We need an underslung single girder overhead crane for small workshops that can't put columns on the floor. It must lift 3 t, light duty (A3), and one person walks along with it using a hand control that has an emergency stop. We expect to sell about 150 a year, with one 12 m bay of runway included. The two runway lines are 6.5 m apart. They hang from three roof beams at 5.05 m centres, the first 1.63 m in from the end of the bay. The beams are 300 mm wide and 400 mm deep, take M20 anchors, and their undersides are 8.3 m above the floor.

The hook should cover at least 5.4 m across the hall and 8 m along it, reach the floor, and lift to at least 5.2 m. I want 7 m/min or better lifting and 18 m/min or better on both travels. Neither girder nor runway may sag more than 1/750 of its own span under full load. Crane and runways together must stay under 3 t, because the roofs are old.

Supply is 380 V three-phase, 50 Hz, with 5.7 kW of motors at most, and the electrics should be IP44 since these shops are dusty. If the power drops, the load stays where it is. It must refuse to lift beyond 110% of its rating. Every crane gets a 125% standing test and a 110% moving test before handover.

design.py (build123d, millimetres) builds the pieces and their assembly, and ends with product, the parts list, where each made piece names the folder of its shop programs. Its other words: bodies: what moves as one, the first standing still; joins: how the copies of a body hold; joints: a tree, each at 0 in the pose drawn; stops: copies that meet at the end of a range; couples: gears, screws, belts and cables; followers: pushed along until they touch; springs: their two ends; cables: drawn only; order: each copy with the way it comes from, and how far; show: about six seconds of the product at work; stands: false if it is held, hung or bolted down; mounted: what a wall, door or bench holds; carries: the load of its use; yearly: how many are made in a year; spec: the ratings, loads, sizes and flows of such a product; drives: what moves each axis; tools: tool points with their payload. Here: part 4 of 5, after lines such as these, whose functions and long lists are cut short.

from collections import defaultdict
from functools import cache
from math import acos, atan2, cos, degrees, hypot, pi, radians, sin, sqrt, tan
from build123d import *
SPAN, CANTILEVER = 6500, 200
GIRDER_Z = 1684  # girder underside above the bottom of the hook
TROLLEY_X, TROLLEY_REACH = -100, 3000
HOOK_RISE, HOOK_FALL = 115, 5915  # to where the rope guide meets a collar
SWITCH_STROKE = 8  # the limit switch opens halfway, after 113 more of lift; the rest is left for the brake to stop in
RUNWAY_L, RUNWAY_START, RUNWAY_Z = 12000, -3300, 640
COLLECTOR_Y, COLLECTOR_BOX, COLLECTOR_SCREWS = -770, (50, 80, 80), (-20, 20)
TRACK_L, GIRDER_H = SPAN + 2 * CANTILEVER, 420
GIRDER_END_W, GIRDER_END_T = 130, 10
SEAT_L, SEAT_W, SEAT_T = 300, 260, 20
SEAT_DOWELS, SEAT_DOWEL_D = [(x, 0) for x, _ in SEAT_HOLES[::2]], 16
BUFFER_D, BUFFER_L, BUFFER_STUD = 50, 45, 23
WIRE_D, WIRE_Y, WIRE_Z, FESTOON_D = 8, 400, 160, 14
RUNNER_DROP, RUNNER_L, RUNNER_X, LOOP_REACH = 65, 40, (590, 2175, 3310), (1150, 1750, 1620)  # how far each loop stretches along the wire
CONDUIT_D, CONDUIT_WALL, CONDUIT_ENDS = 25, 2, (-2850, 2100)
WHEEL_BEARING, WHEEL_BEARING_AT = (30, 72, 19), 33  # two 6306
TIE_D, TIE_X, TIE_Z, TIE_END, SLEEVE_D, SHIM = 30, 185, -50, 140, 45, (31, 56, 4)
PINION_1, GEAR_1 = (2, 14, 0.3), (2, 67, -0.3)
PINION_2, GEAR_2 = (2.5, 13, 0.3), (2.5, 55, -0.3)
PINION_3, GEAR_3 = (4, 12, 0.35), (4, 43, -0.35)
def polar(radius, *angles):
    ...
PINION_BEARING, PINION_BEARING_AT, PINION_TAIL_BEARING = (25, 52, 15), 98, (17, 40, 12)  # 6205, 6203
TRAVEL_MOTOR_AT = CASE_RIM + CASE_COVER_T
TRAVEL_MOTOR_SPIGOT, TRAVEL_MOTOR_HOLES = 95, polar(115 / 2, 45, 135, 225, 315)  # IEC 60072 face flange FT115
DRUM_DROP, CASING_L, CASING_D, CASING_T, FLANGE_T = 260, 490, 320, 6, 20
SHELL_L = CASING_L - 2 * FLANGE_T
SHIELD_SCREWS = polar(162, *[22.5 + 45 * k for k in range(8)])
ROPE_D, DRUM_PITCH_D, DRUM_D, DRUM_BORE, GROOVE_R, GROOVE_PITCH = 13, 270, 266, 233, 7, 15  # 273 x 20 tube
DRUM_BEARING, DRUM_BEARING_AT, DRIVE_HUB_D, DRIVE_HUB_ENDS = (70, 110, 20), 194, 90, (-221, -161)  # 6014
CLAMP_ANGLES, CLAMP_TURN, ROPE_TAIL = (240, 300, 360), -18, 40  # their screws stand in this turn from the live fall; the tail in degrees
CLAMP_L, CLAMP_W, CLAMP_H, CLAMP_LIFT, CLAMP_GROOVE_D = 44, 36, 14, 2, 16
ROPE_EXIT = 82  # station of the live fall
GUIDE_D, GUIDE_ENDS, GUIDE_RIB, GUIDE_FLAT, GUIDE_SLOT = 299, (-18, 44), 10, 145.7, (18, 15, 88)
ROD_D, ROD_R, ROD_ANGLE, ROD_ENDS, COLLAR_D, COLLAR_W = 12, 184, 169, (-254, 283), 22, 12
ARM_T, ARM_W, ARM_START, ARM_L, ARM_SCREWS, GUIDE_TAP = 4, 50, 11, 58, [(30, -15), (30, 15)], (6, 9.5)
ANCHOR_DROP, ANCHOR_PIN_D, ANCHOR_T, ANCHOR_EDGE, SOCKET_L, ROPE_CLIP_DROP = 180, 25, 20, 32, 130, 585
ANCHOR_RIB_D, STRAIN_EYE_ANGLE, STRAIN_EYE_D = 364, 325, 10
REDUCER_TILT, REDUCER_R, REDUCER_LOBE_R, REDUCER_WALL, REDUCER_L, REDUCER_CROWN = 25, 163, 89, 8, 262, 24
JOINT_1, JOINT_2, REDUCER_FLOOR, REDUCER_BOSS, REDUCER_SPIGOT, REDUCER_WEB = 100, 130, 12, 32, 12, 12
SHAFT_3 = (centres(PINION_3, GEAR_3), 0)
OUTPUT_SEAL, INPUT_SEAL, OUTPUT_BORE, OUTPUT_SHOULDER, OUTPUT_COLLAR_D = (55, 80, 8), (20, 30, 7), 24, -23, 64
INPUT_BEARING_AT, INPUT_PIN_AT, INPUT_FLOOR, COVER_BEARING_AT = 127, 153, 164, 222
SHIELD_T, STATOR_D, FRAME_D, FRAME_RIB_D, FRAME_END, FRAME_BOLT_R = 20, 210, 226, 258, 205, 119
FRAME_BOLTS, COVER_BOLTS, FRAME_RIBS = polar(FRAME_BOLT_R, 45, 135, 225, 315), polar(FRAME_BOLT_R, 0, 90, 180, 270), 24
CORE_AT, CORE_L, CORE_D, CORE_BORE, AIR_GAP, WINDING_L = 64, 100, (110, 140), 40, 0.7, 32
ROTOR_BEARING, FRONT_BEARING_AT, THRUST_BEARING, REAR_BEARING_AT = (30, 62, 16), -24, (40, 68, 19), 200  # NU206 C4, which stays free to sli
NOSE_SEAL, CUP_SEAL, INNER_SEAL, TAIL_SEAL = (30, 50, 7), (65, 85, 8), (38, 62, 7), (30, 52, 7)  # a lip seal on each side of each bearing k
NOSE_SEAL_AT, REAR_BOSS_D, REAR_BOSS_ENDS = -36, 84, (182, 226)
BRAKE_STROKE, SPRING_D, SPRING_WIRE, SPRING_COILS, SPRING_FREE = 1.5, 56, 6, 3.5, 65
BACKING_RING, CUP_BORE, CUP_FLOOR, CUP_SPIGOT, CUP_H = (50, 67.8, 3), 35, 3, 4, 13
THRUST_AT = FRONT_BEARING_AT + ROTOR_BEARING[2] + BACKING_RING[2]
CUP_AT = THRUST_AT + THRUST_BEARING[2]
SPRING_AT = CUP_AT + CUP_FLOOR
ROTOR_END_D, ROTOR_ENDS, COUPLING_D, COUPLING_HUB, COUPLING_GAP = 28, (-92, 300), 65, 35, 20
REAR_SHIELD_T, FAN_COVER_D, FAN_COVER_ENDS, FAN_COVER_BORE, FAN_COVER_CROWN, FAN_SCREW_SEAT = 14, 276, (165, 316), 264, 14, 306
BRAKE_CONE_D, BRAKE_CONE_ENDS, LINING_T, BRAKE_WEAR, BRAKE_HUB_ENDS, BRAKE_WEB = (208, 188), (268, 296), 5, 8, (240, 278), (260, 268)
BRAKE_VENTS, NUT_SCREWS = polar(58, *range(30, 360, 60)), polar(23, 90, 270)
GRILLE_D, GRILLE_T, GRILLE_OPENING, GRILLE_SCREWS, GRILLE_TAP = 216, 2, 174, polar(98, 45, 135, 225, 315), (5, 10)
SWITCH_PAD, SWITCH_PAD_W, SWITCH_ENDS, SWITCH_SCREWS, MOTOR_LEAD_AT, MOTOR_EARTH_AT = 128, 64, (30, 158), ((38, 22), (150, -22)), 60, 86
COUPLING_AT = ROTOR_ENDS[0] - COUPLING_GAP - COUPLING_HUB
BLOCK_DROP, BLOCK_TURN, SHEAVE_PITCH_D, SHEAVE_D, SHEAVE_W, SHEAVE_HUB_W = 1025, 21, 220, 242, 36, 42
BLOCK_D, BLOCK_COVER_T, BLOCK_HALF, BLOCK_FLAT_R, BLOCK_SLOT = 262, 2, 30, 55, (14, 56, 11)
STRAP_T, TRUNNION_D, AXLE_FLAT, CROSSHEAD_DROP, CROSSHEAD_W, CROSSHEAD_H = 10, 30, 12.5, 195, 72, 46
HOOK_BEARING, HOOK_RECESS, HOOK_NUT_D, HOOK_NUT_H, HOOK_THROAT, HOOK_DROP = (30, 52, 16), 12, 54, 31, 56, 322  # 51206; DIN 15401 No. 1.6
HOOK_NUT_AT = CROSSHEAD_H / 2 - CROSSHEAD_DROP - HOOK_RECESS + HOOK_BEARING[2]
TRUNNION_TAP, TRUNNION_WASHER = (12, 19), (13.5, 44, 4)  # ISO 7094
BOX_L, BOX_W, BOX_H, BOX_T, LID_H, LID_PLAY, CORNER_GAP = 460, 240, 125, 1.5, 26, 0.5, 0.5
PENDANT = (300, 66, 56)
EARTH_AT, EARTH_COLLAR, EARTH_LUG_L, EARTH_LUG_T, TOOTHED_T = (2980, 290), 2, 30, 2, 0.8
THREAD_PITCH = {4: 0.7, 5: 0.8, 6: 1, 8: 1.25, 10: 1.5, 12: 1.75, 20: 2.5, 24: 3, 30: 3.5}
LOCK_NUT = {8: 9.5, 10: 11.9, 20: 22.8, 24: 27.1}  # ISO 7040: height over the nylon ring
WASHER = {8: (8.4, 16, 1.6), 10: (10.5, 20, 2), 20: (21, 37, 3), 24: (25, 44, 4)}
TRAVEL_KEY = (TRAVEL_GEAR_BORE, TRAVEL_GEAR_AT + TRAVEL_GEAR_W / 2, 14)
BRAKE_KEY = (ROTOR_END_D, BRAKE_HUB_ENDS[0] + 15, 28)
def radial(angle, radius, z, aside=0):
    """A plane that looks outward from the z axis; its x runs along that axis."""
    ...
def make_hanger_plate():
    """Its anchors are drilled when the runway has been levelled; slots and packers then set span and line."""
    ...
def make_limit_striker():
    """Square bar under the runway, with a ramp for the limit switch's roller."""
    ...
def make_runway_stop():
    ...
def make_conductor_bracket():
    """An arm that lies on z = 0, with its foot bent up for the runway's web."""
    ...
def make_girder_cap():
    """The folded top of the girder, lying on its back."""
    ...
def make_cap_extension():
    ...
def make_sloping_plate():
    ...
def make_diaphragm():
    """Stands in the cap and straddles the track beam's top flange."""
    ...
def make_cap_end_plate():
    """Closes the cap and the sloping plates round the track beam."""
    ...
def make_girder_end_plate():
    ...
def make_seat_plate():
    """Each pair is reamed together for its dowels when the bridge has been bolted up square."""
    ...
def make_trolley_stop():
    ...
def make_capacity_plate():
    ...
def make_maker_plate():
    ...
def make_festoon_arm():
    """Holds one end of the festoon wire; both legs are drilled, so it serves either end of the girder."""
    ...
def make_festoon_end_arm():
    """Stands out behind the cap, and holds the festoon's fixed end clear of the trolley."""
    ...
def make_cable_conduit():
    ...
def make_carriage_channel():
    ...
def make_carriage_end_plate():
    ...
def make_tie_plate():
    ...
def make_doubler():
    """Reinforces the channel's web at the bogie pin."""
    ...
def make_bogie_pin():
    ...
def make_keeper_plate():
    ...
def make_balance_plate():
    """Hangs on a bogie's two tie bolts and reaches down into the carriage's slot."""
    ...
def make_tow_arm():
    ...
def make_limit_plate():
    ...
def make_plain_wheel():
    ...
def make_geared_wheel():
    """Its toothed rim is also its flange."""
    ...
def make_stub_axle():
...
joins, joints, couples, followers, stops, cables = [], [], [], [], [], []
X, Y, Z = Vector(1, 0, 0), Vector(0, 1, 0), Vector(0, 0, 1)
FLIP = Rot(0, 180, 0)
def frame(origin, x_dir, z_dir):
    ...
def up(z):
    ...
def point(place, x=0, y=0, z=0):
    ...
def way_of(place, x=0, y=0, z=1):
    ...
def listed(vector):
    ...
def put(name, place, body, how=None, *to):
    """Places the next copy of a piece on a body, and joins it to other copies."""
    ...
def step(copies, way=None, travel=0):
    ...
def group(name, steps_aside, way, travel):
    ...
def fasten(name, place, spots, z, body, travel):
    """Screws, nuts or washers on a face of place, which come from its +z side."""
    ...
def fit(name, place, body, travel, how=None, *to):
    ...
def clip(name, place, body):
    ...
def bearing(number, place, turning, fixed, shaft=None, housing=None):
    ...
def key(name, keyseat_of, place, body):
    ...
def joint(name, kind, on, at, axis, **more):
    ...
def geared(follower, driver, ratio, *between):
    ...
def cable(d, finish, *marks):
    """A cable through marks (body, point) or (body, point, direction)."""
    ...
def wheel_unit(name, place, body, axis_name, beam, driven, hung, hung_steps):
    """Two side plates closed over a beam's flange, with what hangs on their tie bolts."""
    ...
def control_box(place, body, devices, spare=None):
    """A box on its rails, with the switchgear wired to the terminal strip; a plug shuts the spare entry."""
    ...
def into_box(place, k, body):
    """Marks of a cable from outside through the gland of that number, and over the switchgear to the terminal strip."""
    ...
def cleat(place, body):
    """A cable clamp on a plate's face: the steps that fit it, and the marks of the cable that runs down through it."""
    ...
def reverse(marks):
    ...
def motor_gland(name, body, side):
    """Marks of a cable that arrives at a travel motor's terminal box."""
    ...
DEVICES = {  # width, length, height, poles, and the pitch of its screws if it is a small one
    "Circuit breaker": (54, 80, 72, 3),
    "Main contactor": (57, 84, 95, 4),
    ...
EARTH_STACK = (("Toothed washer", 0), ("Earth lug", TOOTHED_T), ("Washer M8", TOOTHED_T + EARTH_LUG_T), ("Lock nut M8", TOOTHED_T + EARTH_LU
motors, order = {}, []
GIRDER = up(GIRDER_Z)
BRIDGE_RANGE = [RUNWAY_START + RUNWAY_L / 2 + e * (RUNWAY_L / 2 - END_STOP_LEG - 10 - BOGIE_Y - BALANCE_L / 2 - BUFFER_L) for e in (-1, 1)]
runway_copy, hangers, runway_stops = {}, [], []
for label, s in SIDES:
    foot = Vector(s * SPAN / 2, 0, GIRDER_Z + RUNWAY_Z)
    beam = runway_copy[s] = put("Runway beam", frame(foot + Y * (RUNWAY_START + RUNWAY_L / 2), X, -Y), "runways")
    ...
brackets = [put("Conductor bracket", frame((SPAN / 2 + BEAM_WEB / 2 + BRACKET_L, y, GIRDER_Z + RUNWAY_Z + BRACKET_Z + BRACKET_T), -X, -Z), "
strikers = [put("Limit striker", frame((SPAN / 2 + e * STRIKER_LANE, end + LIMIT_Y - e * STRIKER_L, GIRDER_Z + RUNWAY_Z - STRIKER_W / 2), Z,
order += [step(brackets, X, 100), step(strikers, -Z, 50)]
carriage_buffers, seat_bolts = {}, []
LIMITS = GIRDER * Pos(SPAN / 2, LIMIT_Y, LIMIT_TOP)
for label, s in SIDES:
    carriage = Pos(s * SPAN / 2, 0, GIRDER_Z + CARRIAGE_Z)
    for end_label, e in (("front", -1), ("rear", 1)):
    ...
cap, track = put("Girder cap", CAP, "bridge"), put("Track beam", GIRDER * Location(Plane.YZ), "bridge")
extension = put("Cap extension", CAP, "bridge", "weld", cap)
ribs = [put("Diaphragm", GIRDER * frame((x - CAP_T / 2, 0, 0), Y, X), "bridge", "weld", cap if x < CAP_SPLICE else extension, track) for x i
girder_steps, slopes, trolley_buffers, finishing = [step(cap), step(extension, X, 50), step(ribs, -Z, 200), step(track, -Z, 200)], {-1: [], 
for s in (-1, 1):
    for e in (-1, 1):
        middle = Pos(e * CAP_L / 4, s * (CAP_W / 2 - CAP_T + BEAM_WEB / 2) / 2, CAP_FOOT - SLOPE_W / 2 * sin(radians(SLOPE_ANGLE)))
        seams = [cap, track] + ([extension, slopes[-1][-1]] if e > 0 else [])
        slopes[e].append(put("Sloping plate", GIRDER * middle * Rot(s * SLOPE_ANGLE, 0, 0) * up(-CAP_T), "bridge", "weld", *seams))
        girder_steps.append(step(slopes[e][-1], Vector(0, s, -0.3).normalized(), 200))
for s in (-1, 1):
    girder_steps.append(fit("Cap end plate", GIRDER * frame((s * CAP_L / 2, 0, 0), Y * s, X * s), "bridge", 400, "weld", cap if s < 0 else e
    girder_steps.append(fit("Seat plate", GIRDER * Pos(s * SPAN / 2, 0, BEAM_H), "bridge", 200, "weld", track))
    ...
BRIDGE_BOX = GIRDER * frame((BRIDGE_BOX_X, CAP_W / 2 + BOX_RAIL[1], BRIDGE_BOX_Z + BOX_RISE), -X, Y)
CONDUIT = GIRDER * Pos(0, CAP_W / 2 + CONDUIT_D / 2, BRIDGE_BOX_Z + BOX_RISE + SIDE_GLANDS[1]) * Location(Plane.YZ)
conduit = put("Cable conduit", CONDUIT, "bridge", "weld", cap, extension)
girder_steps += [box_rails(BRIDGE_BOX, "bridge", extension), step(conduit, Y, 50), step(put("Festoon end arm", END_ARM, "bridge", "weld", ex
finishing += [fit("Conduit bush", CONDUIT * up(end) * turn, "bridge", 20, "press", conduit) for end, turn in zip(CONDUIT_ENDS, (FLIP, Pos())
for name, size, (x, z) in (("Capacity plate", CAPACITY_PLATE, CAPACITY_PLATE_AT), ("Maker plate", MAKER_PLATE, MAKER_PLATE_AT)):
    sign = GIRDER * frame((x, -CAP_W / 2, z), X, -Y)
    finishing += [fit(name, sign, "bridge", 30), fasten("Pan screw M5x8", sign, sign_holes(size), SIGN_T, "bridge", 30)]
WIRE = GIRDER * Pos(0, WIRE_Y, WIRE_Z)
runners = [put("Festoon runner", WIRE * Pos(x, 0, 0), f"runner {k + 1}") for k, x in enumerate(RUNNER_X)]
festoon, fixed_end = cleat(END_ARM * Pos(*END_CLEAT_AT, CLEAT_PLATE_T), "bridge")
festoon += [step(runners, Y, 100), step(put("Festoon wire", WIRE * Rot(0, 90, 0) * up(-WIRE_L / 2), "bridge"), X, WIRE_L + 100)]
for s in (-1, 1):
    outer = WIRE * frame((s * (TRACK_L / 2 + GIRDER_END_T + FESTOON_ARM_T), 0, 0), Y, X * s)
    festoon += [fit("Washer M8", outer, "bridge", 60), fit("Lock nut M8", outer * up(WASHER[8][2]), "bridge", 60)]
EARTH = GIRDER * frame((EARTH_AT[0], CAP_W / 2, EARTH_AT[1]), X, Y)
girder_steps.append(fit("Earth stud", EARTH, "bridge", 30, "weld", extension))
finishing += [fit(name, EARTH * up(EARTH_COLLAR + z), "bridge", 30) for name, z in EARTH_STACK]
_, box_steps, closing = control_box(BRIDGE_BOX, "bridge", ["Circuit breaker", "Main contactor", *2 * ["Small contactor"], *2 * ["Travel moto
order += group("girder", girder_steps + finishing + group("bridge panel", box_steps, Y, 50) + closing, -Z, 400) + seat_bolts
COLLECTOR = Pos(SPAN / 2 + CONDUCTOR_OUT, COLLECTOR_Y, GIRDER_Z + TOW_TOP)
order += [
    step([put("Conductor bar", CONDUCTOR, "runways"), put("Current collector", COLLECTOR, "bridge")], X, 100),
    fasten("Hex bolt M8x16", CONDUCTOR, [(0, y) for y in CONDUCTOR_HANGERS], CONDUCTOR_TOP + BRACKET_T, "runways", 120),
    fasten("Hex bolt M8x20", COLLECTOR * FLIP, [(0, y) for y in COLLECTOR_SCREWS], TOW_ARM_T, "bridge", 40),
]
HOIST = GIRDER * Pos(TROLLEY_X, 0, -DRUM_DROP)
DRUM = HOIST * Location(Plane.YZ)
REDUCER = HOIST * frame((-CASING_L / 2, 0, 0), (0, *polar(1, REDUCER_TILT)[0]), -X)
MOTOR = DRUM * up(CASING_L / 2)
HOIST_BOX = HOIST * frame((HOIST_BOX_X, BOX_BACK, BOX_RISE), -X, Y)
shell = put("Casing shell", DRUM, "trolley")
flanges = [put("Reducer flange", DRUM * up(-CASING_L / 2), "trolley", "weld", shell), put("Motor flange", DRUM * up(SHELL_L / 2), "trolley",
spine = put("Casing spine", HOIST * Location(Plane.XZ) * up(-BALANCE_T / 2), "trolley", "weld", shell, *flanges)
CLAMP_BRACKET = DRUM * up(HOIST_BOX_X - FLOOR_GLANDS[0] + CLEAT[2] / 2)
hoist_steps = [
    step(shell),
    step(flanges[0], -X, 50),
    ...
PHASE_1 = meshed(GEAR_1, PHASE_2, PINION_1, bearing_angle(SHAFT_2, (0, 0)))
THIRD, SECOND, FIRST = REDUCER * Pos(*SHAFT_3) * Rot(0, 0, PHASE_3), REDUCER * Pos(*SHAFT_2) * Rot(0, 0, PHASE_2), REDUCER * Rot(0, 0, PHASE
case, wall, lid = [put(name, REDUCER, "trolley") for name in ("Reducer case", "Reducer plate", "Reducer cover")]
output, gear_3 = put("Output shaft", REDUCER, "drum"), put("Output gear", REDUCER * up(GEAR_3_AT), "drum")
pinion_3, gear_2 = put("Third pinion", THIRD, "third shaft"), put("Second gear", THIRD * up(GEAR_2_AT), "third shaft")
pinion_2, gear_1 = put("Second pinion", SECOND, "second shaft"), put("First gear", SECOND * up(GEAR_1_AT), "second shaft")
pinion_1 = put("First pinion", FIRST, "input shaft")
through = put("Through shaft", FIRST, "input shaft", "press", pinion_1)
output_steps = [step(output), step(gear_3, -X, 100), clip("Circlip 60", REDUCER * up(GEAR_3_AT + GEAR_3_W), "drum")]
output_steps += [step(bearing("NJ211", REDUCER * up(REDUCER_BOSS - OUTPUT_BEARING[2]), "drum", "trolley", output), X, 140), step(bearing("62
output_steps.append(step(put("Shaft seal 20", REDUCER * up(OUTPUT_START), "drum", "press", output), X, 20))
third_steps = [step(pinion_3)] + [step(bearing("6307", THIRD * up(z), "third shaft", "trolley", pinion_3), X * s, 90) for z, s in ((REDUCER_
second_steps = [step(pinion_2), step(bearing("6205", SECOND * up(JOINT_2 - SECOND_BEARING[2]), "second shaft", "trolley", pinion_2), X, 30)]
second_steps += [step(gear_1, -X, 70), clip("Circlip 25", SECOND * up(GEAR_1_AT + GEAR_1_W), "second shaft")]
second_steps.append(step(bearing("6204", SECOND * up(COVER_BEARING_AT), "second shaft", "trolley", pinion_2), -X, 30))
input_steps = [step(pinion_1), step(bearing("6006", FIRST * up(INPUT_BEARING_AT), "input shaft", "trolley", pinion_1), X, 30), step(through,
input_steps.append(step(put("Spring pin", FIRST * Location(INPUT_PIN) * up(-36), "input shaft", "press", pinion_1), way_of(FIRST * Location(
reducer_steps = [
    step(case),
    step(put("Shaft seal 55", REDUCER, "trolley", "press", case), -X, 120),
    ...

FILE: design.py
hoist_steps += group("reducer", reducer_steps, -X, 400) + [fasten("Hex bolt M10x35", DRUM, FLANGE_MOUNTS, -SHELL_L / 2, "trolley", 520)]

# Drum and rope guide
GUIDE = DRUM * up(ROPE_EXIT)
drum, guide = put("Drum", DRUM, "drum"), put("Rope guide", GUIDE, "rope guide")
bearing_hub = put("Bearing hub", DRUM, "drum", "weld", drum)
drum_steps = [step(drum), step(put("Drive hub", DRUM * Rot(0, 0, REDUCER_TILT), "drum", "weld", drum), -X, 80), step(bearing_hub, X, 50)]
drum_steps += [{**step(guide, X, 12 * GROOVE_PITCH), "lead": GROOVE_PITCH, "at": listed(GUIDE.position)}]
drum_steps.append(step(bearing("6014", DRUM * up(DRUM_BEARING_AT), "trolley", "drum", housing=bearing_hub), X, 50))
# Each clamp presses two turns. With the two turns that never leave the drum, and a friction of 0.1, they hold 3.4 times the rope's pull
drum_steps.append({"put": [put("Rope end", DRUM, "drum", "linked", drum)], "in_place": "wound"})
for mouth in CLAMP_TAPS:
    clamp_at = DRUM * Location(mouth) * up(CLAMP_LIFT)
    drum_steps += [fit("Rope clamp", clamp_at, "drum", 40), fit("Countersunk screw M10x30", clamp_at * up(CLAMP_H), "drum", 40)]
hoist_steps += group("drum", drum_steps, X, 500)

# Hoist motor
# The roller bearings come apart. The rear shield gets its outer ring and inner seal on the bench, and slides over the inner ring on the rotor.
ROTOR = MOTOR * Rot(0, 0, REDUCER_TILT - PHASE_1)
shield, barrel, rear, rotor_shaft = put("Front shield", MOTOR, "trolley"), put("Motor frame", MOTOR, "trolley"), put("Rear shield", MOTOR, "trolley"), put("Rotor shaft", ROTOR, "rotor")
stator_copy, core = put("Stator", MOTOR, "trolley", "press", barrel), put("Rotor core", ROTOR, "rotor", "press", rotor_shaft)
brake_wheel, fan_cover = put("Brake wheel", ROTOR, "rotor"), put("Fan cover", MOTOR, "trolley")
lining, spring = put("Brake lining", ROTOR, "rotor", "glue", brake_wheel), put("Brake spring", ROTOR * up(SPRING_AT), "rotor")
THRUST = MOTOR * up(THRUST_AT)
thrust = [put("Shaft washer 51208", THRUST, "spring seat"), put("Housing washer 51208", THRUST, "trolley")]
spring_cup, adjusting_nut = put("Spring cup", MOTOR * up(CUP_AT), "spring seat"), put("Adjusting nut", ROTOR * up(BRAKE_HUB_ENDS[1]), "rotor")
rotor_steps = [
    step(rotor_shaft),
    step(core, X, 260),
    step(spring, -X, 170),
    step(spring_cup, -X, 140),
    step(put("Shaft seal 65", MOTOR * up(SHIELD_T + SHIELD_SPIGOT) * FLIP, "trolley", "press", shield), -X, 140),
    step(thrust, -X, 120),
    step(put("Backing ring", MOTOR * up(THRUST_AT - BACKING_RING[2]), "trolley"), -X, 120),
    step(bearing("NU206", MOTOR * up(FRONT_BEARING_AT), "rotor", "trolley", rotor_shaft, shield), -X, 100),
]
rear_inner, rear_outer = bearing("NU206", MOTOR * up(REAR_BEARING_AT), "rotor", "trolley", rotor_shaft, rear)
rotor_steps.append(step(rear_inner, X, 120))
rear_steps = [step(rear), step(rear_outer, -X, 50), step(put("Shaft seal 38", MOTOR * up(REAR_BOSS_ENDS[0]), "trolley", "press", rear), -X, 30)]
motor_steps = [
    step(shield),
    *group("stator", [step(barrel), step(stator_copy, X, 200)], X, 40),
    fasten("Cap screw M8x40", MOTOR * FLIP, FRAME_BOLTS, -SHIELD_SPOT_FACE, "trolley", 100),
    *group("rotor", rotor_steps, X, 320),
    step(put("Nose seal", MOTOR * up(NOSE_SEAL_AT), "trolley", "press", shield), -X, 80),
    *group("rear shield", rear_steps, X, 130),
    fasten("Cap screw M8x30", MOTOR, FRAME_BOLTS, FRAME_END + REAR_SHIELD_T, "trolley", 60),
    step(put("Tail seal", MOTOR * up(REAR_BOSS_ENDS[1]) * FLIP, "trolley", "press", rear), X, 100),
    key("Key 8x7x28", BRAKE_KEY, ROTOR, "rotor"),
    *group("brake wheel", [step(brake_wheel), step(lining, X, 50)], X, 80),
    step(adjusting_nut, X, 40),
    fasten("Cap screw M6x25", ROTOR, NUT_SCREWS, BRAKE_HUB_ENDS[1] + 15, "rotor", 40),
    step(fan_cover, X, 170),
    fasten("Cap screw M8x100", MOTOR, COVER_BOLTS, FAN_SCREW_SEAT, "trolley", 140),
    fit("Fan grille", MOTOR * up(FAN_COVER_ENDS[1]), "trolley", 20),
    fasten("Pan screw M5x10", MOTOR, GRILLE_SCREWS, FAN_COVER_ENDS[1] + GRILLE_T, "trolley", 30),
    step(put("Coupling", ROTOR * up(COUPLING_AT), "input shaft"), -X, 60),
]
hoist_steps += group("hoist motor", motor_steps, X, 200) + [fasten("Cap screw M8x35", MOTOR, SHIELD_SCREWS, SHIELD_T, "trolley", 340)]

# Limit gear
TURN_MM = pi * DRUM_PITCH_D / 360 / 2  # hook travel for one degree of the drum, on two falls
DRUM_RANGE = [-HOOK_RISE / TURN_MM, HOOK_FALL / TURN_MM]
GUIDE_RANGE = [-a * GROOVE_PITCH / 360 for a in DRUM_RANGE[::-1]]
ARM = GUIDE * Location(radial(ROD_ANGLE, GUIDE_FLAT, 0))
SWITCH = MOTOR * Location(radial(ROD_ANGLE, SWITCH_PAD, 0))
ROD = DRUM * Pos(*ROD_AT[0]) * Rot(0, 0, ROD_ANGLE)
MOTOR_EARTH = MOTOR * Location(PAD_EARTH) * Rot(0, 0, 180)
guide_arm = put("Guide arm", ARM, "rope guide")
collar_places = [ROD * up(ROPE_EXIT + z) for z in (GUIDE_RANGE[0] + ARM_START - COLLAR_W, GUIDE_RANGE[1] + ARM_END)]
collars = [put("Set collar", at, "limit rod") for at in collar_places]
switch = [put("Limit switch", SWITCH, "trolley"), put("Switch plunger", SWITCH, "limit rod")]
hoist_steps += [
    step(guide_arm, way_of(ARM), 80),
    fasten("Cap screw M6x12", ARM, ARM_SCREWS, ARM_T, "rope guide", 80),
    fit("Lead grommet", MOTOR * Location(PAD_LEAD) * up(-24), "trolley", 60, "press", barrel),
    *[fit(name, MOTOR_EARTH * up(z), "trolley", 40) for name, (_, z) in zip(("Toothed washer", "Motor earth lug", "Washer M8", "Hex bolt M8x16"), EARTH_STACK)],
    step(switch, way_of(SWITCH), 100),
    fasten("Cap screw M6x16", SWITCH, SWITCH_SCREWS, 6, "trolley", 100),
    step(collars, way_of(ARM), 60),
    step(put("Limit rod", ROD, "limit rod"), -X, 820),
    step([put("Set screw M6x6", at * Location(radial(0, ROD_D / 2 + 6, COLLAR_W / 2)), "limit rod") for at in collar_places] + [put("Set screw M6x6", SWITCH * Pos(PLUNGER_SCREW, 0, PLUNGER_Z + ROD_D / 2 + 6), "limit rod")], way_of(ARM), 40),
]
SOCKET = HOIST * Pos(DEAD_FALL.X, DEAD_FALL.Y, -ANCHOR_DROP)
LOAD_PIN = SOCKET * frame((-SOCKET_HALF, 0, 0), Y, X)
hoist_steps += [step(put("Wedge socket", SOCKET, "wedge socket"), -Z, 80), step(put("Load pin", LOAD_PIN, "trolley"), -X, 100), clip("Circlip 25", LOAD_PIN * up(2 * SOCKET_HALF + 0.2), "trolley")]
hoist_steps.append(fit("Set screw M8x20", SOCKET * frame((0, ANCHOR_PIN_D / 2 + 19, 0), X, Y), "trolley", 30))
hoist_box, box_steps, closing = control_box(HOIST_BOX, "trolley", [*2 * ["Large contactor"], *2 * ["Small contactor"], "Hoist motor breaker", "Travel motor breaker", "Overload limiter"], spare=5)
cleat_steps, moving_end = cleat(CLAMP_BRACKET * Pos(*HOIST_CLEAT_AT) * FLIP, "trolley")
CRADLE = HOIST_BOX * frame((0, BOX_W / 2, 55), -X, Y)
cradle = put("Pendant cradle", CRADLE, "trolley", "weld", hoist_box)
joint("trolley", "slide", "bridge", (TROLLEY_X, 0, GIRDER_Z), X, range=[-TROLLEY_REACH - TROLLEY_X, TROLLEY_REACH - TROLLEY_X])
trolley_steps, trolley_plates = wheel_unit("trolley", GIRDER * Pos(TROLLEY_X, 0, 0), "trolley", "trolley", track, True, "hoist", hoist_steps)
order += trolley_steps + festoon + group("hoist panel", [box_steps[0], step(cradle, Z, 30), *box_steps[1:]], Y, 50) + closing + cleat_steps
order.append(step(put("Pendant", CRADLE * up(BOX_T), "trolley", "rests", cradle), Z, 50))

# Hook block
BLOCK = HOIST * Pos(SHEAVE_AT.X, SHEAVE_AT.Y, -BLOCK_DROP) * Rot(0, 0, BLOCK_TURN)
AXLE, HOOK = BLOCK * Location(Plane.YZ), BLOCK * Rot(0, 0, 90)
sheave, sheave_axle, hook_copy = put("Sheave", AXLE, "sheave"), put("Sheave axle", AXLE, "hook block"), put("Hook", HOOK, "hook")
HOOK_THRUST, across = HOOK * up(HOOK_NUT_AT - HOOK_BEARING[2]), way_of(AXLE)
hook_nut = put("Hook nut", HOOK * up(HOOK_NUT_AT), "hook")
hook_steps = [
    step(put("Crosshead", BLOCK * up(-CROSSHEAD_DROP), "hook block")),
    step([put("Shaft washer 51206", HOOK_THRUST, "hook"), put("Housing washer 51206", HOOK_THRUST, "hook block")], Z, 30),
    step([hook_copy, put("Hook latch", HOOK, "hook")], -Z, 100),
    step(hook_nut, Z, 40),
    fit("Dowel 6x50", HOOK * up(HOOK_NUT_AT) * Location(NUT_LOCK) * up(-HOOK_NUT_D / 2 - 25), "hook", 70, "press", hook_copy),
]
halves = [AXLE, AXLE * FLIP]
block_steps = [step(sheave), step(sheave_axle, across, 100)]
block_steps += [step(bearing("6208", at * up(SHEAVE_LIP), "hook block", "sheave", housing=sheave), way_of(at), 70) for at in halves]
for k, at in enumerate(halves):
    block_steps += [fit("Sheave spacer", at * up(SHEAVE_HUB_W / 2), "hook block", 50), step(put("Block cover", at * up(BLOCK_HALF) * FLIP, "hook block"), way_of(at), 70)]
    block_steps += (group("hook", hook_steps, way_of(at), 100) if k else []) + [fit("Block strap", at * up(STRAP_IN), "hook block", 40)]
    block_steps += [fit("Washer M24", at * up(STRAP_IN + STRAP_T), "hook block", 30), fit("Lock nut M24", at * up(STRAP_IN + STRAP_T + WASHER[24][2]), "hook block", 30)]
for at in halves:
    trunnion = up(-CROSSHEAD_DROP) * at * up(TRUNNION_END)
    block_steps += [fit("Trunnion washer", trunnion, "hook block", 30), fit("Hex bolt M12x20", trunnion * up(TRUNNION_WASHER[2]), "hook block", 40)]
CLIP = HOIST * Pos(DEAD_FALL.X, DEAD_FALL.Y - 20, -ROPE_CLIP_DROP)
order += group("hook block", block_steps, -Z, 100) + [step(put("Rope clip", CLIP, "rope clip"), -Y, 100)]

# Axes of the hoist and of the festoon
ROPE_ANCHOR = point(HOIST, DEAD_FALL.X, DEAD_FALL.Y, SOCKET_BORE_L - ANCHOR_DROP - SOCKET_L)
joint("drum", "hinge", "trolley", HOIST.position, X, range=DRUM_RANGE)
joint("wedge socket", "hinge", "trolley", SOCKET.position, X, slack=True)
joint("rope clip", "hinge", "wedge socket", point(CLIP, 0, 8), Z, slack=True)  # it is clamped on the rope, and twists with it
joint("hoist", "cord", "wedge socket", ROPE_ANCHOR, -Z, moves="hook block", range=[-HOOK_RISE, HOOK_FALL])
joint("hook swivel", "hinge", "hook block", point(HOOK, z=HOOK_NUT_AT), Z, moves="hook", holds_by="hand")
joint("sheave", "hinge", "hook block", BLOCK.position, across)
joint("rope guide", "slide", "trolley", GUIDE.position, X, range=GUIDE_RANGE)
joint("limit rod", "slide", "trolley", ROD.position, X, range=[-SWITCH_STROKE, SWITCH_STROKE], after={"drum": DRUM_RANGE[1] / 2})
joint("third shaft", "hinge", "trolley", point(THIRD, z=JOINT_1), X)
joint("second shaft", "hinge", "trolley", point(SECOND, z=JOINT_2), X)
joint("input shaft", "hinge", "trolley", point(FIRST, z=INPUT_BEARING_AT), X)
joint("brake", "slide", "input shaft", point(MOTOR, z=CORE_AT), -X, moves="rotor", range=[0, BRAKE_STROKE])
joint("spring seat", "hinge", "trolley", THRUST.position, X)
couples.append({"follows": "hoist", "drive": "drum", "ratio": TURN_MM, "drum": drum})
geared("rope guide", "drum", -GROOVE_PITCH / 360, guide, drum)
geared("third shaft", "drum", -GEAR_3[1] / PINION_3[1], pinion_3, gear_3)
geared("second shaft", "third shaft", -GEAR_2[1] / PINION_2[1], pinion_2, gear_2)
geared("input shaft", "second shaft", -GEAR_1[1] / PINION_1[1], pinion_1, gear_1)
# The runners are loose on their wire: the pusher's eye gathers them up, and the cable draws them out again
PUSHER_X = TROLLEY_X + CASING_L / 2
RUNNER_RANGES = [[PUSHER_X - TROLLEY_X - TROLLEY_REACH + (k + 0.5) * RUNNER_L - x, TRACK_L / 2 + GIRDER_END_T - (len(RUNNER_X) - k - 0.5) * RUNNER_L - x] for k, x in enumerate(RUNNER_X)]
for k, x in enumerate(RUNNER_X):
    others = {f"runner {j + 1}": ends[j > k] for j, ends in enumerate(RUNNER_RANGES) if j != k}
    joint(f"runner {k + 1}", "slide", "bridge", point(WIRE, x), X, range=RUNNER_RANGES[k], slack=True, after={"trolley": -TROLLEY_REACH - TROLLEY_X, **others})
for k, e in enumerate((-1, 1)):
    stops.append({"joint": "bridge", "at": BRIDGE_RANGE[k], "between": [carriage_buffers[1, e], runway_stops[1][k]]})
    stops.append({"joint": "trolley", "at": e * TROLLEY_REACH - TROLLEY_X, "between": [trolley_plates[1], trolley_buffers[e]]})
    stops.append({"joint": "rope guide", "at": GUIDE_RANGE[k], "between": [guide_arm, collars[k]]})
    stops.append({"joint": "limit rod", "at": e * SWITCH_STROKE, "between": switch[::-1]})
stops += [{"joint": "brake", "at": 0, "between": [lining, fan_cover]}, {"joint": "brake", "at": BRAKE_STROKE, "between": [rotor_shaft, spring_cup]}]

# The rope: from its clamped end round the drum, down round the sheave and up to the wedge socket
ROPE = "#3c3c40 steel"
wound = [("trolley", point(DRUM, *on_drum(a, 0)), way_of(DRUM, *along_groove(a))) for a in range(ROPE_FREE + 360 * (CLAMP_TURN + 1), 180, 30)]
falls = [("rope guide", point(HOIST, LIVE_FALL.X, LIVE_FALL.Y, z), -Z) for z in (0, -110)]
falls += [("hook block", point(AXLE, *polar(SHEAVE_PITCH_D / 2, a)[0]), way_of(AXLE, *polar(1, a + 90)[0], 0)) for a in range(180, 361, 30)]
cable(ROPE_D, ROPE, *wound, *falls, *[("rope clip", point(CLIP, 0, 8, z), Z) for z in (-35, 35)], *[("wedge socket", ROPE_ANCHOR - Z * z, Z) for z in (SOCKET_BORE_L, 0)])
tail = [point(SOCKET, SOCKET_TAIL, 0, SOCKET_BORE_L - SOCKET_L), point(SOCKET, SOCKET_TAIL - 8, -4, -SOCKET_L - 90), point(CLIP, -23, -8, 0), point(CLIP, 23, -8, 0), point(CLIP, 140, -30, 140), point(CLIP, 110, -53, 435)]
cable(ROPE_D, ROPE, ("wedge socket", tail[0], -Z), ("wedge socket", tail[1]), ("rope clip", tail[2], X), ("rope clip", tail[3], X), ("trolley", tail[4], Z), ("trolley", tail[5], Z))

# Supply: 380 V, three phases and earth, 15 A running, from the conductor bar (60 A) by the collector and a 4 x 4 mm2 cable to the bridge panel:
#   breaker 25 A, phase relay, and the main contactor, 25 A, which the start button closes and its own make contact holds.
# Control: 36 V, 1.7 A, from the transformer in the bridge panel, which is fused beside it: 2 x 0.5 A on the primary, 2 A on the secondary.
# Bridge motors, 2 x 1.25 A (7 A starting): the small contactors of the bridge panel, then for each a motor breaker of 1 to 1.6 A and a 4 x 1.5 mm2 cable.
# Bridge limit switches, 36 V: by a 4 x 0.75 mm2 lead. Each opens the coil of its own direction's contactor, 0.4 m before the buffers.
# Hoist panel: by the festoon cable, 4 x 2.5 + 6 x 0.75 mm2, which also brings back the bridge's commands and the stop line.
# Hoist motor, 11 A (60 A starting): a motor breaker of 9 to 14 A, the large contactors, and a 6 x 2.5 mm2 cable to the limit switch:
#   two phases from the lifting contactor, two from the lowering one, the common phase, and earth.
#   The switch opens the lifting pair at the top and the lowering pair at the bottom, so the other direction always drives it off again.
# Trolley motor, 1.25 A: a motor breaker of 1 to 1.6 A and the small contactors of the hoist panel, by a 4 x 1.5 mm2 cable. Its travel ends at the buffers.
# Brakes: each motor's own field frees its cone, so they have no leads. There are no encoders; the fans sit on the rotors.
# Load pin, 10 V: the overload limiter, by a screened lead; it opens the lifting contactor at 110 %.
# Earth: from the collector's fourth pole to each terminal strip; from there to a screw in each box, by the earth core to each travel motor
#   and to the screw in the hoist motor's frame, and by a 16 mm2 lead to the stud on the girder.
# Pendant, 36 V: by the red lead, whose two strain wires are made fast in the reducer flange's ear; its stop button drops the main contactor, which cuts all drives.
#   It is stowed as delivered, with the lead coiled round the reducer; in use it hangs at hand height.
BLACK = "black rubber"


def on(body, place, *points):
    return [(body, point(place, *p)) for p in points]


def saddle(body, x):
    return [(body, point(WIRE, x + e * RUNNER_L / 2, 0, -RUNNER_DROP), X) for e in (-1, 1)]


def loop(k, *points):
    """Marks (x, z, slope in degrees) of the festoon beside that runner."""
    return [(f"runner {k}", point(GIRDER, x, WIRE_Y, z), Vector(cos(radians(a)), 0, sin(radians(a)))) for x, z, a in points]


cable(
    FESTOON_D, BLACK, *reverse(into_box(HOIST_BOX, 4, "trolley")), *moving_end, *on("trolley", GIRDER, (105, 290, -565), (300, 345, -685)),
    *loop(1, (440, -455, 77), (492, -35, 80)), *saddle("runner 1", RUNNER_X[0]), *loop(1, (960, -240, -34)),
    *loop(2, (1815, -225, 33)), *saddle("runner 2", RUNNER_X[1]), *loop(2, (2490, -390, -52)),
    *loop(3, (2800, -535, 0), (3080, -350, 58)), *saddle("runner 3", RUNNER_X[2]), *on("runner 3", GIRDER, (3405, 430, 135), (3330, 470, 200)),
    *on("bridge", GIRDER, (2850, 480, 190), (2350, 480, 240)), *reverse(fixed_end), *on("bridge", GIRDER, (2235, 410, 480), (2270, 280, 410)), *into_box(BRIDGE_BOX, 2, "bridge"),
)
RIGHT = GIRDER * Pos(SPAN / 2, 0, 0)
cable(14, BLACK, ("bridge", point(COLLECTOR, 0, COLLECTOR_BOX[1] / 2, 30), Y), *on("bridge", RIGHT, (175, -560, 460), (140, -250, 340), (165, 0, 370), (150, 200, 290), (0, 260, 255), (-200, 240, 330)), *into_box(BRIDGE_BOX, 0, "bridge"))
cable(11, BLACK, *reverse(into_box(BRIDGE_BOX, 1, "bridge")), *on("bridge", RIGHT, (-300, 290, 340), (-240, 430, 615)), *motor_gland("right rear bogie near", "bridge", 1))

in_conduit = [("bridge", point(CONDUIT, z=end), -X) for end in CONDUIT_ENDS[::-1]]
cable(11, BLACK, *reverse(into_box(BRIDGE_BOX, 3, "bridge")), *in_conduit, *on("bridge", GIRDER, (-3000, 260, 420), (-3017, 440, 645)), *motor_gland("left rear bogie near", "bridge", -1))
cable(9, "#7fa82c PVC", *reverse(into_box(BRIDGE_BOX, 5, "bridge")), *on("bridge", GIRDER, (2835, 200, 205), (2890, 150, 265)), ("bridge", point(EARTH, -EARTH_LUG_L, 0, EARTH_COLLAR + TOOTHED_T + 5), X))
inner_entry, outer_entry = [[("bridge", point(LIMITS, s * x, 0, LIMIT_ENTRY_Z), X) for s in (-1, 1)] for x in (LIMIT_BODY[0] - LIMIT_ENTRY_L, LIMIT_BODY[1] + LIMIT_ENTRY_L)]
cable(9, BLACK, *reverse(into_box(BRIDGE_BOX, 4, "bridge")), *on("bridge", GIRDER, (2800, 265, 195), (3040, 290, 290), (3100, 260, 520)), outer_entry[0])
cable(9, BLACK, *inner_entry)
SWITCH_GLAND = ("trolley", point(SWITCH, 110, 54, 36), way_of(SWITCH, 0, -1, 0))
cable(16, BLACK, *reverse(into_box(HOIST_BOX, 1, "trolley")), *on("trolley", HOIST, (350, 205, 25), (355, 110, 110), (355, 0, 150), (355, -105, 142)), SWITCH_GLAND)
cable(10, BLACK, ("trolley", point(MOTOR * Location(PAD_LEAD)), -way_of(SWITCH)), ("trolley", point(MOTOR * Location(PAD_LEAD), z=(STATOR_D - 16) / 2 - SWITCH_PAD), -way_of(SWITCH)))
cable(4, "#7fa82c PVC", ("trolley", point(MOTOR_EARTH, -EARTH_LUG_L, 0, TOOTHED_T + 3), X), ("trolley", point(MOTOR_EARTH, -EARTH_LUG_L - 14, 0, EARTH_ROOM[2][1]), way_of(SWITCH)))
cable(11, BLACK, *reverse(into_box(HOIST_BOX, 0, "trolley")), *on("trolley", HOIST, (335, 215, 100), (285, 90, 178), (265, -60, 190), (215, -185, 200)), *motor_gland("trolley near", "trolley", 1))
cable(9, BLACK, *reverse(into_box(HOIST_BOX, 3, "trolley")), *on("trolley", HOIST, (-265, 265, -35), (-215, 225, -120), (-125, 145, -172)), ("trolley", point(LOAD_PIN, z=-22), X))


def round_reducer(angle, station, clear=15):
    """A point beside the reducer's outline, and the way round it."""
    out = Vector(*polar(1, angle)[0])
    at = max((out * (REDUCER_R + clear), Vector(*SHAFT_3) + out * (REDUCER_LOBE_R + clear)), key=out.dot)
    return "trolley", point(REDUCER, at.X, at.Y, station), way_of(REDUCER, -out.Y, out.X, 0)


COIL_TURNS, COIL_START, COIL_PITCH = 5, 24, 16
coil = [round_reducer(a, COIL_START + COIL_PITCH * (a - 60) / 360) for a in range(60, 360 * COIL_TURNS - 40, 30)]
cable(15, "#b03030 rubber", *reverse(into_box(HOIST_BOX, 2, "trolley")), *on("trolley", HOIST, (-285, 240, 10)), *coil, *on("trolley", HOIST, (-320, 215, 170)), ("trolley", point(CRADLE, -PENDANT[0] / 2 - 40, 0, BOX_T + PENDANT[2] / 2 - 6), X))
STRAIN_EYE = DRUM * Pos(*polar(ROD_R, STRAIN_EYE_ANGLE)[0], -CASING_L / 2)
cable(3, ROPE, ("trolley", point(STRAIN_EYE, z=FLANGE_T), -X), ("trolley", point(STRAIN_EYE, z=-2), -X), coil[1])

# ---------------------------------------------------------------- the pieces

YELLOW, GREEN, DARK, GREY = "#e09c14 paint", "#1f5048 paint", "#22302f paint", "#59636e paint"
STEEL, ZINC, OILED = "steel", "zinc steel", "blackened steel"
S235, S355, C45, ALLOY, CASE_STEEL, IRON, DC01 = "mild steel S235", "structural steel S355", "steel C45", "alloy steel 42CrMo4", "case-hardening steel 16MnCr5", "cast iron", "steel DC01"
MADE = [
    (S235, GREY, ["Runway stop", "Conductor bracket", "Limit striker"]),
    (S235, "#33383c paint", ["Hanger plate"]),
    (S235, YELLOW, ["Girder cap", "Cap extension", "Sloping plate", "Diaphragm", "Cap end plate", "Girder end plate", "Seat plate", "Trolley stop", "Carriage channel", "Carriage end plate", "Tie plate", "Doubler", "Tow arm"]),
    (S235, YELLOW, ["Limit plate", "Cable conduit", "Festoon end arm"]),
    (S355, YELLOW, ["Block strap", "Festoon arm"]),
    (S355, DARK, ["Balance plate", "Idle plate", "Drive plate", "Casing spine", "Anchor lug", "Tie sleeve"]),
    (S235, DARK, ["Casing shell", "Reducer flange", "Motor flange", "Box rail", "Clamp bracket", "Runner pusher"]),
    (S235, GREEN, ["Travel cover"]),
    (S235, ZINC, ["Keeper plate", "Guide arm", "Switchgear plate", "Sheave spacer"]),
    (C45, ZINC, ["Rope clamp"]),
    (S355, STEEL, ["Drum", "Drive hub", "Bearing hub"]),
    (C45, OILED, ["Plain wheel", "Geared wheel", "Adjusting nut", "Hook nut", "Crosshead"]),
    (C45, STEEL, ["Bogie pin", "Through shaft", "Rotor shaft", "Limit rod", "Spring cup", "Backing ring"]),
    (ALLOY, STEEL, ["Stub axle", "Tie bolt", "Travel pinion", "Travel gear", "Output shaft", "Sheave axle"]),
    (CASE_STEEL, STEEL, ["First pinion", "Second pinion", "Third pinion", "First gear", "Second gear", "Output gear"]),
    (IRON, GREEN, ["Travel case", "Reducer case", "Reducer plate", "Reducer cover", "Front shield", "Motor frame", "Rear shield", "Fan cover"]),
    (IRON, "cast iron", ["Brake wheel"]),
    ("ductile iron", "cast iron", ["Sheave"]),
    ("ductile iron", DARK, ["Rope guide"]),
    ("spring steel", OILED, ["Brake spring"]),
    (DC01, YELLOW, ["Block cover"]),
    (DC01, GREEN, ["Fan grille"]),
    (DC01, DARK, ["Control box", "Box lid", "Pendant cradle"]),
    ("aluminium 5052-H32", "#16161a paint", ["Capacity plate"]),
    ("aluminium 5052-H32", "#5a2320 paint", ["Maker plate"]),
]
pieces = {name: {"folder": name.lower().replace(" ", "_"), "material": material, "finish": finish} for material, finish, names in MADE for name in names}


def thread(male, d, start, end, pitch=0):
    return {"male": male, "d": d, "pitch": pitch or THREAD_PITCH[d], "from": list(start), "to": list(end)}


def buy(name, what, finish=STEEL, kg=0, material="steel", **more):
    pieces[name] = {"bought": what, "finish": finish, "material": material, **({"grams": 1000 * kg} if kg else {}), **more}


pieces["Rotor shaft"]["threads"] = [thread(True, 24, (0, 0, BRAKE_HUB_ENDS[1] - 3), (0, 0, ROTOR_ENDS[1]), 1.5)]
pieces["Adjusting nut"]["threads"] = [thread(False, 24, (0, 0, 0), (0, 0, 15), 1.5)]
STANDARDS = {"Hex bolt": "ISO4017", "Cap screw": "ISO4762", "Pan screw": "ISO7045", "Countersunk screw": "ISO10642", "Set screw": "ISO4026", "Tapping screw": "TAPPING", "Washer": "ISO7089", "Dowel": "ISO2338"}
ROLLER_BEARINGS = {"NU206": "cylindrical roller bearing NU206, clearance C4", "NJ211": "cylindrical roller bearing NJ211"}
SEALED_BEARINGS = {"6306": "6306-2RS, clearance C3", "6208": "6208-2RS, clearance C3", "6014": "6014-2RS"}
for name in places:
    kind, _, size = name.rpartition(" ")
    if kind in STANDARDS:
        pieces[name] = {"bought": f"{STANDARDS[kind]} {size}"}
    elif kind in ("Inner ring", "Outer ring") and size in ("6203", "6204", "6205"):
        pieces[name] = {"bought": f"BEARING {size}"}
    elif kind in ("Inner ring", "Outer ring"):
        buy(name, ROLLER_BEARINGS.get(size, f"deep groove ball bearing {SEALED_BEARINGS.get(size, size)}"))
    elif kind in ("Shaft washer", "Housing washer"):
        buy(name, f"thrust ball bearing {size}")
    elif kind in ("Circlip", "Bore circlip"):
        buy(name, f"circlip DIN {471 if kind == 'Circlip' else 472} {size}", OILED, material="spring steel", flexible=True)
    elif kind == "Lock nut":
        buy(name, f"nylon-insert lock nut ISO 7040 {size}, class 8", ZINC, threads=[thread(False, int(size[1:]), (0, 0, 0), (0, 0, LOCK_NUT[int(size[1:])]))])
    elif kind == "Key":
        buy(name, f"parallel key DIN 6885 A {size}, quenched and tempered", material=ALLOY)
buy("Runway beam", "hot-rolled I-beam GB/T 706 I28a, 12 m", GREY, material=S235)
buy("Track beam", "hot-rolled I-beam GB/T 706 I28a in Q355, 6.9 m", YELLOW, material=S355)
buy("Width washer", "plain washer ISO 7089 30", ZINC)
for name, kind, finish in (("Buffer", "rubber", "black rubber"), ("Girder buffer", "polyurethane", "#d89a20 rubber")):
    buy(name, f"{kind} buffer 50 x 45 with M10 stud", finish, 0.16, "rubber", threads=[thread(True, 10, (0, 0, 0), (0, 0, -BUFFER_STUD))])
buy("Spring pin", "slotted spring pin ISO 8752 6 x 36", OILED, material="spring steel")
TRAVEL_MOTOR = "conical rotor brake motor ZDY12-4, 380 V 0.4 kW 1380 rpm, with pinion shaft"
buy("Travel motor", TRAVEL_MOTOR, GREEN, 12, IRON, threads=[thread(False, 8, (x, y, TRAVEL_MOTOR_AT), (x, y, TRAVEL_MOTOR_AT + 17)) for x, y in TRAVEL_MOTOR_HOLES])
buy("Travel motor rotor", TRAVEL_MOTOR, kg=3)
HOIST_MOTOR = "conical motor set ZD32-4, wound stator and cage rotor, 380 V 4.5 kW 1380 rpm"
buy("Stator", HOIST_MOTOR, "copper", 19)
buy("Rotor core", HOIST_MOTOR, kg=9)
buy("Brake lining", "cone brake lining ring for ZD32-4", "#6b5138 plastic", 0.17, "bakelite")
buy("Coupling", "flexible rubber sleeve coupling for CD1 hoists, 65 across, with splines of 27 and 17 teeth, module 1", STEEL, 1.3)
SEALS = {"Shaft seal 55": OUTPUT_SEAL, "Shaft seal 20": INPUT_SEAL, "Shaft seal 65": CUP_SEAL, "Shaft seal 38": INNER_SEAL, "Nose seal": NOSE_SEAL, "Tail seal": TAIL_SEAL}
for name, (bore, outer, width) in SEALS.items():
    buy(name, f"radial shaft seal DIN 3760 {bore} x {outer} x {width}", "black rubber", round(1.5e-6 * (outer**2 - bore**2) * width, 3), "rubber NBR")
buy("Drain plug", "screw plug DIN 910 M16x1.5 with sealing ring", ZINC, threads=[thread(True, 16, (0, 0, 0), (0, 0, -12), 1.5)])
buy("Vent plug", "breather plug M16x1.5", "brass", threads=[thread(True, 16, (0, 0, 0), (0, 0, -12), 1.5)])
buy("Oil sight glass", "oil sight glass M16x1.5 with sealing ring", "brass", threads=[thread(True, 16, (0, 0, 0), (0, 0, -12), 1.5)])
buy("Set collar", "set collar DIN 705 A 12", ZINC, threads=[thread(False, 6, (COLLAR_D / 2, 0, COLLAR_W / 2), (ROD_D / 2, 0, COLLAR_W / 2))])
SWITCH_NAME = "hoist limit switch LX44-20, 380 V 20 A, two poles for each direction, with terminal box"
buy("Limit switch", SWITCH_NAME, "#24407a paint", 0.9, "bakelite")
buy("Lead grommet", "rubber sleeve grommet 10 x 16 x 24", "black rubber", 0.004, "rubber")
buy("Switch plunger", SWITCH_NAME, ZINC, 0.05, threads=[thread(False, 6, (PLUNGER_SCREW, 0, PLUNGER_Z + COLLAR_D / 2), (PLUNGER_SCREW, 0, PLUNGER_Z + ROD_D / 2))])
TRAVEL_SWITCH_NAME = "roller lever limit switch LX19-111, 380 V 5 A, with spring return"
buy("Travel limit switch", TRAVEL_SWITCH_NAME, "grey paint", 0.25, "zinc")
buy("Travel limit lever", TRAVEL_SWITCH_NAME, ZINC, 0.04)
buy("Rope end", "wire rope 6 x 37, 13 mm: its end under the clamps", ROPE, 0.75)
buy("Trunnion washer", "wide washer ISO 7094 12", ZINC)
buy("Wedge socket", "wedge socket EN 13411-6 for 13 mm rope", "black paint", 2.4)
buy("Load pin", "load pin 25 mm, 20 kN, 10 V", kg=0.4)
buy("Rope clip", "wire rope clip for 13 mm rope", "black paint", 0.5)
HOOK_NAME = "forged shank hook DIN 15401 No. 1.6 with safety latch"
buy("Hook", HOOK_NAME, "#3a3a40 paint", threads=[thread(True, 30, (0, 0, HOOK_NUT_AT - 2), (0, 0, SHANK_TOP))])
buy("Hook latch", HOOK_NAME, ZINC)
CONDUCTOR_NAME = "enclosed conductor bar IP44 with sealing lips, 4 poles 380 V 60 A, with collector on a floating tow link"
buy("Conductor bar", CONDUCTOR_NAME, "#7a3a2a plastic", 20, "PVC", threads=[thread(False, 8, (0, y, CONDUCTOR_TOP), (0, y, CONDUCTOR_TOP - 18)) for y in CONDUCTOR_HANGERS])
buy("Current collector", CONDUCTOR_NAME, "#cfc8bd plastic", 0.8, "PA6", threads=[thread(False, 8, (0, y, 0), (0, y, 15)) for y in COLLECTOR_SCREWS])
buy("Festoon wire", "tension wire 8 mm with M8 ends", ZINC, threads=[thread(True, 8, (0, 0, z), (0, 0, z + 30)) for z in (0, WIRE_L - 30)])
buy("Festoon runner", "cable runner for 8 mm wire, with clamping saddle", "black plastic", 0.08, "PA6")
buy("Cable clamp", "two-shell clamp DIN 3015, 14 mm", "black plastic", 0.03, "PA6")
buy("Conduit bush", "end bush for 25 mm steel conduit", "black plastic", 0.003, "PA6")
buy("Lid gasket", "self-adhesive EPDM foam gasket 10 x 6", "black rubber", 0.01, "foam")
buy("Earth stud", "collared earth weld stud M8x20", "copper", threads=[thread(True, 8, (0, 0, EARTH_COLLAR), (0, 0, 20))])
buy("Toothed washer", "toothed lock washer DIN 6797 A 8.4", ZINC, material="spring steel")
buy("Earth lug", "ring cable lug 16 mm2 for M8", ZINC, material="copper")
buy("Motor earth lug", "ring cable lug 2.5 mm2 for M8", ZINC, material="copper")
for name, what in (("Cable gland M25", "cable gland M25x1.5"), ("Blind plug M25", "blanking cap for a cable entry M25x1.5")):
    buy(name, what, "black plastic", 0.02, "PA6", threads=[thread(True, 25, (0, 0, 0), (0, 0, -9), 1.5)])
buy("Gland nut M25", "gland lock nut M25x1.5", "black plastic", 0.005, "PA6", threads=[thread(False, 25, (0, 0, 0), (0, 0, 5), 1.5)])
for name, what, finish, kg in (
    ("Circuit breaker", "circuit breaker, 3 poles 380 V D25 A", "white plastic", 0.35),
    ("Main contactor", "contactor CJX2-2510, 380 V 25 A, coil 36 V, with a make contact", "#2c3340 plastic", 0.55),
    ("Hoist motor breaker", "motor protection breaker, 3 poles 380 V, 9 to 14 A", "grey plastic", 0.26),
    ("Travel motor breaker", "motor protection breaker, 3 poles 380 V, 1 to 1.6 A", "grey plastic", 0.26),
    ("Large contactor", "contactor CJX2-2501, 380 V 25 A, coil 36 V", "#2c3340 plastic", 0.55),
    ("Small contactor", "contactor CJX2-0901, 380 V 9 A, coil 36 V", "#2c3340 plastic", 0.33),
    ("Control transformer", "control transformer BK-63, 380 V to 36 V, 63 VA", "grey paint", 1.5),
    ("Overload limiter", "overload limiter 36 V, warns at 90 % and cuts at 110 %", "grey plastic", 0.3),
    ("Phase relay", "phase failure and sequence relay 380 V", "grey plastic", 0.15),
    ("Control fuse", "fuse holder, 3 poles, with two 0.5 A slow fuses and one of 2 A", "white plastic", 0.15),
    ("Terminal strip", "terminal strip, 24 ways 380 V 25 A, with earth terminal", "black plastic", 0.2),
    ("Pendant", "pendant station COB-63A, 36 V, with emergency stop button", "#e8b020 plastic", 0.7),
):
    buy(name, what, finish, kg, "PA6 V0")


def copies(name, piece):
    return [place * piece for place in places[name]]


if __name__ == "__main__":
    assembly = Compound(children=[
        *copies("Hanger plate", make_hanger_plate()),  # Hanger plate
        *copies("Runway stop", make_runway_stop()),  # Runway stop
        *copies("Conductor bracket", make_conductor_bracket()),  # Conductor bracket
        *copies("Limit striker", make_limit_striker()),  # Limit striker
        *copies("Balance plate", make_balance_plate()),  # Balance plate
        *copies("Tie bolt", make_tie_bolt()),  # Tie bolt
        *copies("Tie sleeve", make_tie_sleeve()),  # Tie sleeve
        *copies("Idle plate", make_idle_plate()),  # Idle plate
        *copies("Plain wheel", make_plain_wheel()),  # Plain wheel
        *copies("Stub axle", make_stub_axle()),  # Stub axle
        *copies("Drive plate", make_drive_plate()),  # Drive plate
        *copies("Geared wheel", make_geared_wheel()),  # Geared wheel
        *copies("Travel case", make_travel_case()),  # Travel case
        *copies("Travel pinion", make_travel_pinion()),  # Travel pinion
        *copies("Travel cover", make_travel_cover()),  # Travel cover
        *copies("Travel gear", make_travel_gear()),  # Travel gear
        *copies("Carriage channel", make_carriage_channel()),  # Carriage channel
        *copies("Seat plate", make_seat_plate()),  # Seat plate
        *copies("Tie plate", make_tie_plate()),  # Tie plate
        *copies("Carriage end plate", make_carriage_end_plate()),  # Carriage end plate
        *copies("Doubler", make_doubler()),  # Doubler
        *copies("Bogie pin", make_bogie_pin()),  # Bogie pin
        *copies("Keeper plate", make_keeper_plate()),  # Keeper plate
        *copies("Tow arm", make_tow_arm()),  # Tow arm
        *copies("Limit plate", make_limit_plate()),  # Limit plate
        *copies("Girder cap", make_girder_cap()),  # Girder cap
        *copies("Cap extension", make_cap_extension()),  # Cap extension
        *copies("Diaphragm", make_diaphragm()),  # Diaphragm
        *copies("Sloping plate", make_sloping_plate()),  # Sloping plate
        *copies("Cap end plate", make_cap_end_plate()),  # Cap end plate
        *copies("Trolley stop", make_trolley_stop()),  # Trolley stop
        *copies("Girder end plate", make_girder_end_plate()),  # Girder end plate
        *copies("Festoon arm", make_festoon_arm()),  # Festoon arm
        *copies("Festoon end arm", make_festoon_end_arm()),  # Festoon end arm
        *copies("Cable conduit", make_cable_conduit()),  # Cable conduit
        *copies("Box rail", make_box_rail()),  # Box rail
        *copies("Capacity plate", make_capacity_plate()),  # Capacity plate
        *copies("Maker plate", make_maker_plate()),  # Maker plate
        *copies("Control box", make_control_box()),  # Control box
        *copies("Switchgear plate", make_switchgear_plate()),  # Switchgear plate
        *copies("Box lid", make_box_lid()),  # Box lid
        *copies("Casing shell", make_casing_shell()),  # Casing shell
        *copies("Reducer flange", make_reducer_flange()),  # Reducer flange
        *copies("Motor flange", make_motor_flange()),  # Motor flange
        *copies("Casing spine", make_casing_spine()),  # Casing spine
        *copies("Anchor lug", make_anchor_lug()),  # Anchor lug
        *copies("Clamp bracket", make_clamp_bracket()),  # Clamp bracket
        *copies("Runner pusher", make_runner_pusher()),  # Runner pusher
        *copies("Reducer case", make_reducer_case()),  # Reducer case
        *copies("Reducer plate", make_reducer_plate()),  # Reducer plate
        *copies("Reducer cover", make_reducer_cover()),  # Reducer cover
        *copies("Output shaft", make_output_shaft()),  # Output shaft
        *copies("Output gear", make_output_gear()),  # Output gear
        *copies("Third pinion", make_third_pinion()),  # Third pinion
        *copies("Second gear", make_second_gear()),  # Second gear
        *copies("Second pinion", make_second_pinion()),  # Second pinion
        *copies("First gear", make_first_gear()),  # First gear
        *copies("First pinion", make_first_pinion()),  # First pinion
        *copies("Through shaft", make_through_shaft()),  # Through shaft
        *copies("Drum", make_drum()),  # Drum
        *copies("Rope guide", make_rope_guide()),  # Rope guide
        *copies("Bearing hub", make_bearing_hub()),  # Bearing hub
        *copies("Drive hub", make_drive_hub()),  # Drive hub
        *copies("Rope clamp", make_rope_clamp()),  # Rope clamp
        *copies("Front shield", make_front_shield()),  # Front shield
        *copies("Motor frame", make_motor_frame()),  # Motor frame
        *copies("Rear shield", make_rear_shield()),  # Rear shield
        *copies("Rotor shaft", make_rotor_shaft()),  # Rotor shaft
        *copies("Brake wheel", make_brake_wheel()),  # Brake wheel
        *copies("Fan cover", make_fan_cover()),  # Fan cover
        *copies("Fan grille", make_fan_grille()),  # Fan grille
        *copies("Spring cup", make_spring_cup()),  # Spring cup
        *copies("Backing ring", make_backing_ring()),  # Backing ring
        *copies("Brake spring", make_brake_spring()),  # Brake spring
        *copies("Adjusting nut", make_adjusting_nut()),  # Adjusting nut
        *copies("Guide arm", make_guide_arm()),  # Guide arm
        *copies("Limit rod", make_limit_rod()),  # Limit rod
        *copies("Pendant cradle", make_pendant_cradle()),  # Pendant cradle
        *copies("Sheave", make_sheave()),  # Sheave
        *copies("Sheave axle", make_sheave_axle()),  # Sheave axle
        *copies("Hook nut", make_hook_nut()),  # Hook nut
        *copies("Crosshead", make_crosshead()),  # Crosshead
        *copies("Sheave spacer", make_sheave_spacer()),  # Sheave spacer
        *copies("Block cover", make_block_cover()),  # Block cover
        *copies("Block strap", make_block_strap()),  # Block strap
        *copies("Runway beam", i_beam(RUNWAY_L)),  # Runway beam
        *copies("Buffer", buffer()),  # Buffer
        *copies("Width washer", washer(*SHIM)),  # Width washer
        *copies("Inner ring 6306", inner_ring(WHEEL_BEARING)),  # Inner ring 6306
        *copies("Outer ring 6306", outer_ring(WHEEL_BEARING)),  # Outer ring 6306
        *copies("Bore circlip 72", circlip(72)),  # Bore circlip 72
        *copies("Circlip 30", circlip(30)),  # Circlip 30
        *copies("Washer M20", washer(*WASHER[20])),  # Washer M20
        *copies("Lock nut M20", lock_nut(20)),  # Lock nut M20
        *copies("Washer M24", washer(*WASHER[24])),  # Washer M24
        *copies("Lock nut M24", lock_nut(24)),  # Lock nut M24
        *copies("Travel motor", travel_motor()),  # Travel motor
        *copies("Travel motor rotor", travel_rotor()),  # Travel motor rotor
        *copies("Cap screw M8x25", cap_screw(8, 25)),  # Cap screw M8x25
        *copies("Inner ring 6205", inner_ring(PINION_BEARING)),  # Inner ring 6205
        *copies("Outer ring 6205", outer_ring(PINION_BEARING)),  # Outer ring 6205

        *copies("Circlip 25", circlip(25)),  # Circlip 25
        *copies("Key 6x6x14", parallel_key(TRAVEL_KEY)),  # Key 6x6x14
        *copies("Circlip 22", circlip(22)),  # Circlip 22
        *copies("Inner ring 6203", inner_ring(PINION_TAIL_BEARING)),  # Inner ring 6203
        *copies("Outer ring 6203", outer_ring(PINION_TAIL_BEARING)),  # Outer ring 6203
        *copies("Dowel 6x24", dowel(6, 24)),  # Dowel 6x24
        *copies("Cap screw M8x35", cap_screw(8, 35)),  # Cap screw M8x35
        *copies("Hex bolt M10x25", hex_bolt(10, 25)),  # Hex bolt M10x25
        *copies("Hex bolt M10x16", hex_bolt(10, 16)),  # Hex bolt M10x16
        *copies("Hex bolt M20x70", hex_bolt(20, 70)),  # Hex bolt M20x70
        *copies("Dowel 16x40", dowel(SEAT_DOWEL_D, 2 * SEAT_T)),  # Dowel 16x40
        *copies("Travel limit switch", travel_switch()),  # Travel limit switch
        *copies("Travel limit lever", travel_lever()),  # Travel limit lever
        *copies("Cap screw M5x12", cap_screw(5, 12)),  # Cap screw M5x12
        *copies("Track beam", i_beam(TRACK_L)),  # Track beam
        *copies("Girder buffer", buffer()),  # Girder buffer
        *copies("Lock nut M10", lock_nut(10)),  # Lock nut M10
        *copies("Pan screw M5x8", pan_screw(5, 8, 9.5, 3.7)),  # Pan screw M5x8
        *copies("Conduit bush", conduit_bush()),  # Conduit bush
        *copies("Festoon wire", dowel(WIRE_D, WIRE_L)),  # Festoon wire
        *copies("Festoon runner", runner()),  # Festoon runner
        *copies("Cable clamp", cable_clamp()),  # Cable clamp
        *copies("Cap screw M6x40", cap_screw(6, 40)),  # Cap screw M6x40
        *copies("Washer M8", washer(*WASHER[8])),  # Washer M8
        *copies("Lock nut M8", lock_nut(8)),  # Lock nut M8
        *copies("Earth stud", earth_stud()),  # Earth stud
        *copies("Toothed washer", toothed_washer()),  # Toothed washer
        *copies("Earth lug", earth_lug(9)),  # Earth lug
        *copies("Motor earth lug", earth_lug(5)),  # Motor earth lug
        *copies("Circuit breaker", switchgear(*DEVICES["Circuit breaker"])),  # Circuit breaker
        *copies("Main contactor", switchgear(*DEVICES["Main contactor"])),  # Main contactor
        *copies("Hoist motor breaker", switchgear(*DEVICES["Hoist motor breaker"])),  # Hoist motor breaker
        *copies("Travel motor breaker", switchgear(*DEVICES["Travel motor breaker"])),  # Travel motor breaker
        *copies("Large contactor", switchgear(*DEVICES["Large contactor"])),  # Large contactor
        *copies("Small contactor", switchgear(*DEVICES["Small contactor"])),  # Small contactor
        *copies("Control transformer", switchgear(*DEVICES["Control transformer"])),  # Control transformer
        *copies("Phase relay", switchgear(*DEVICES["Phase relay"])),  # Phase relay
        *copies("Terminal strip", terminal_strip()),  # Terminal strip
        *copies("Pan screw M4x8", pan_screw(4, 8, 8, 3.1)),  # Pan screw M4x8
        *copies("Gland nut M25", nut(25, 5, flats=32)),  # Gland nut M25
        *copies("Cable gland M25", gland()),  # Cable gland M25
        *copies("Blind plug M25", blind_plug()),  # Blind plug M25
        *copies("Hex bolt M8x20", hex_bolt(8, 20)),  # Hex bolt M8x20
        *copies("Hex bolt M8x16", hex_bolt(8, 16)),  # Hex bolt M8x16
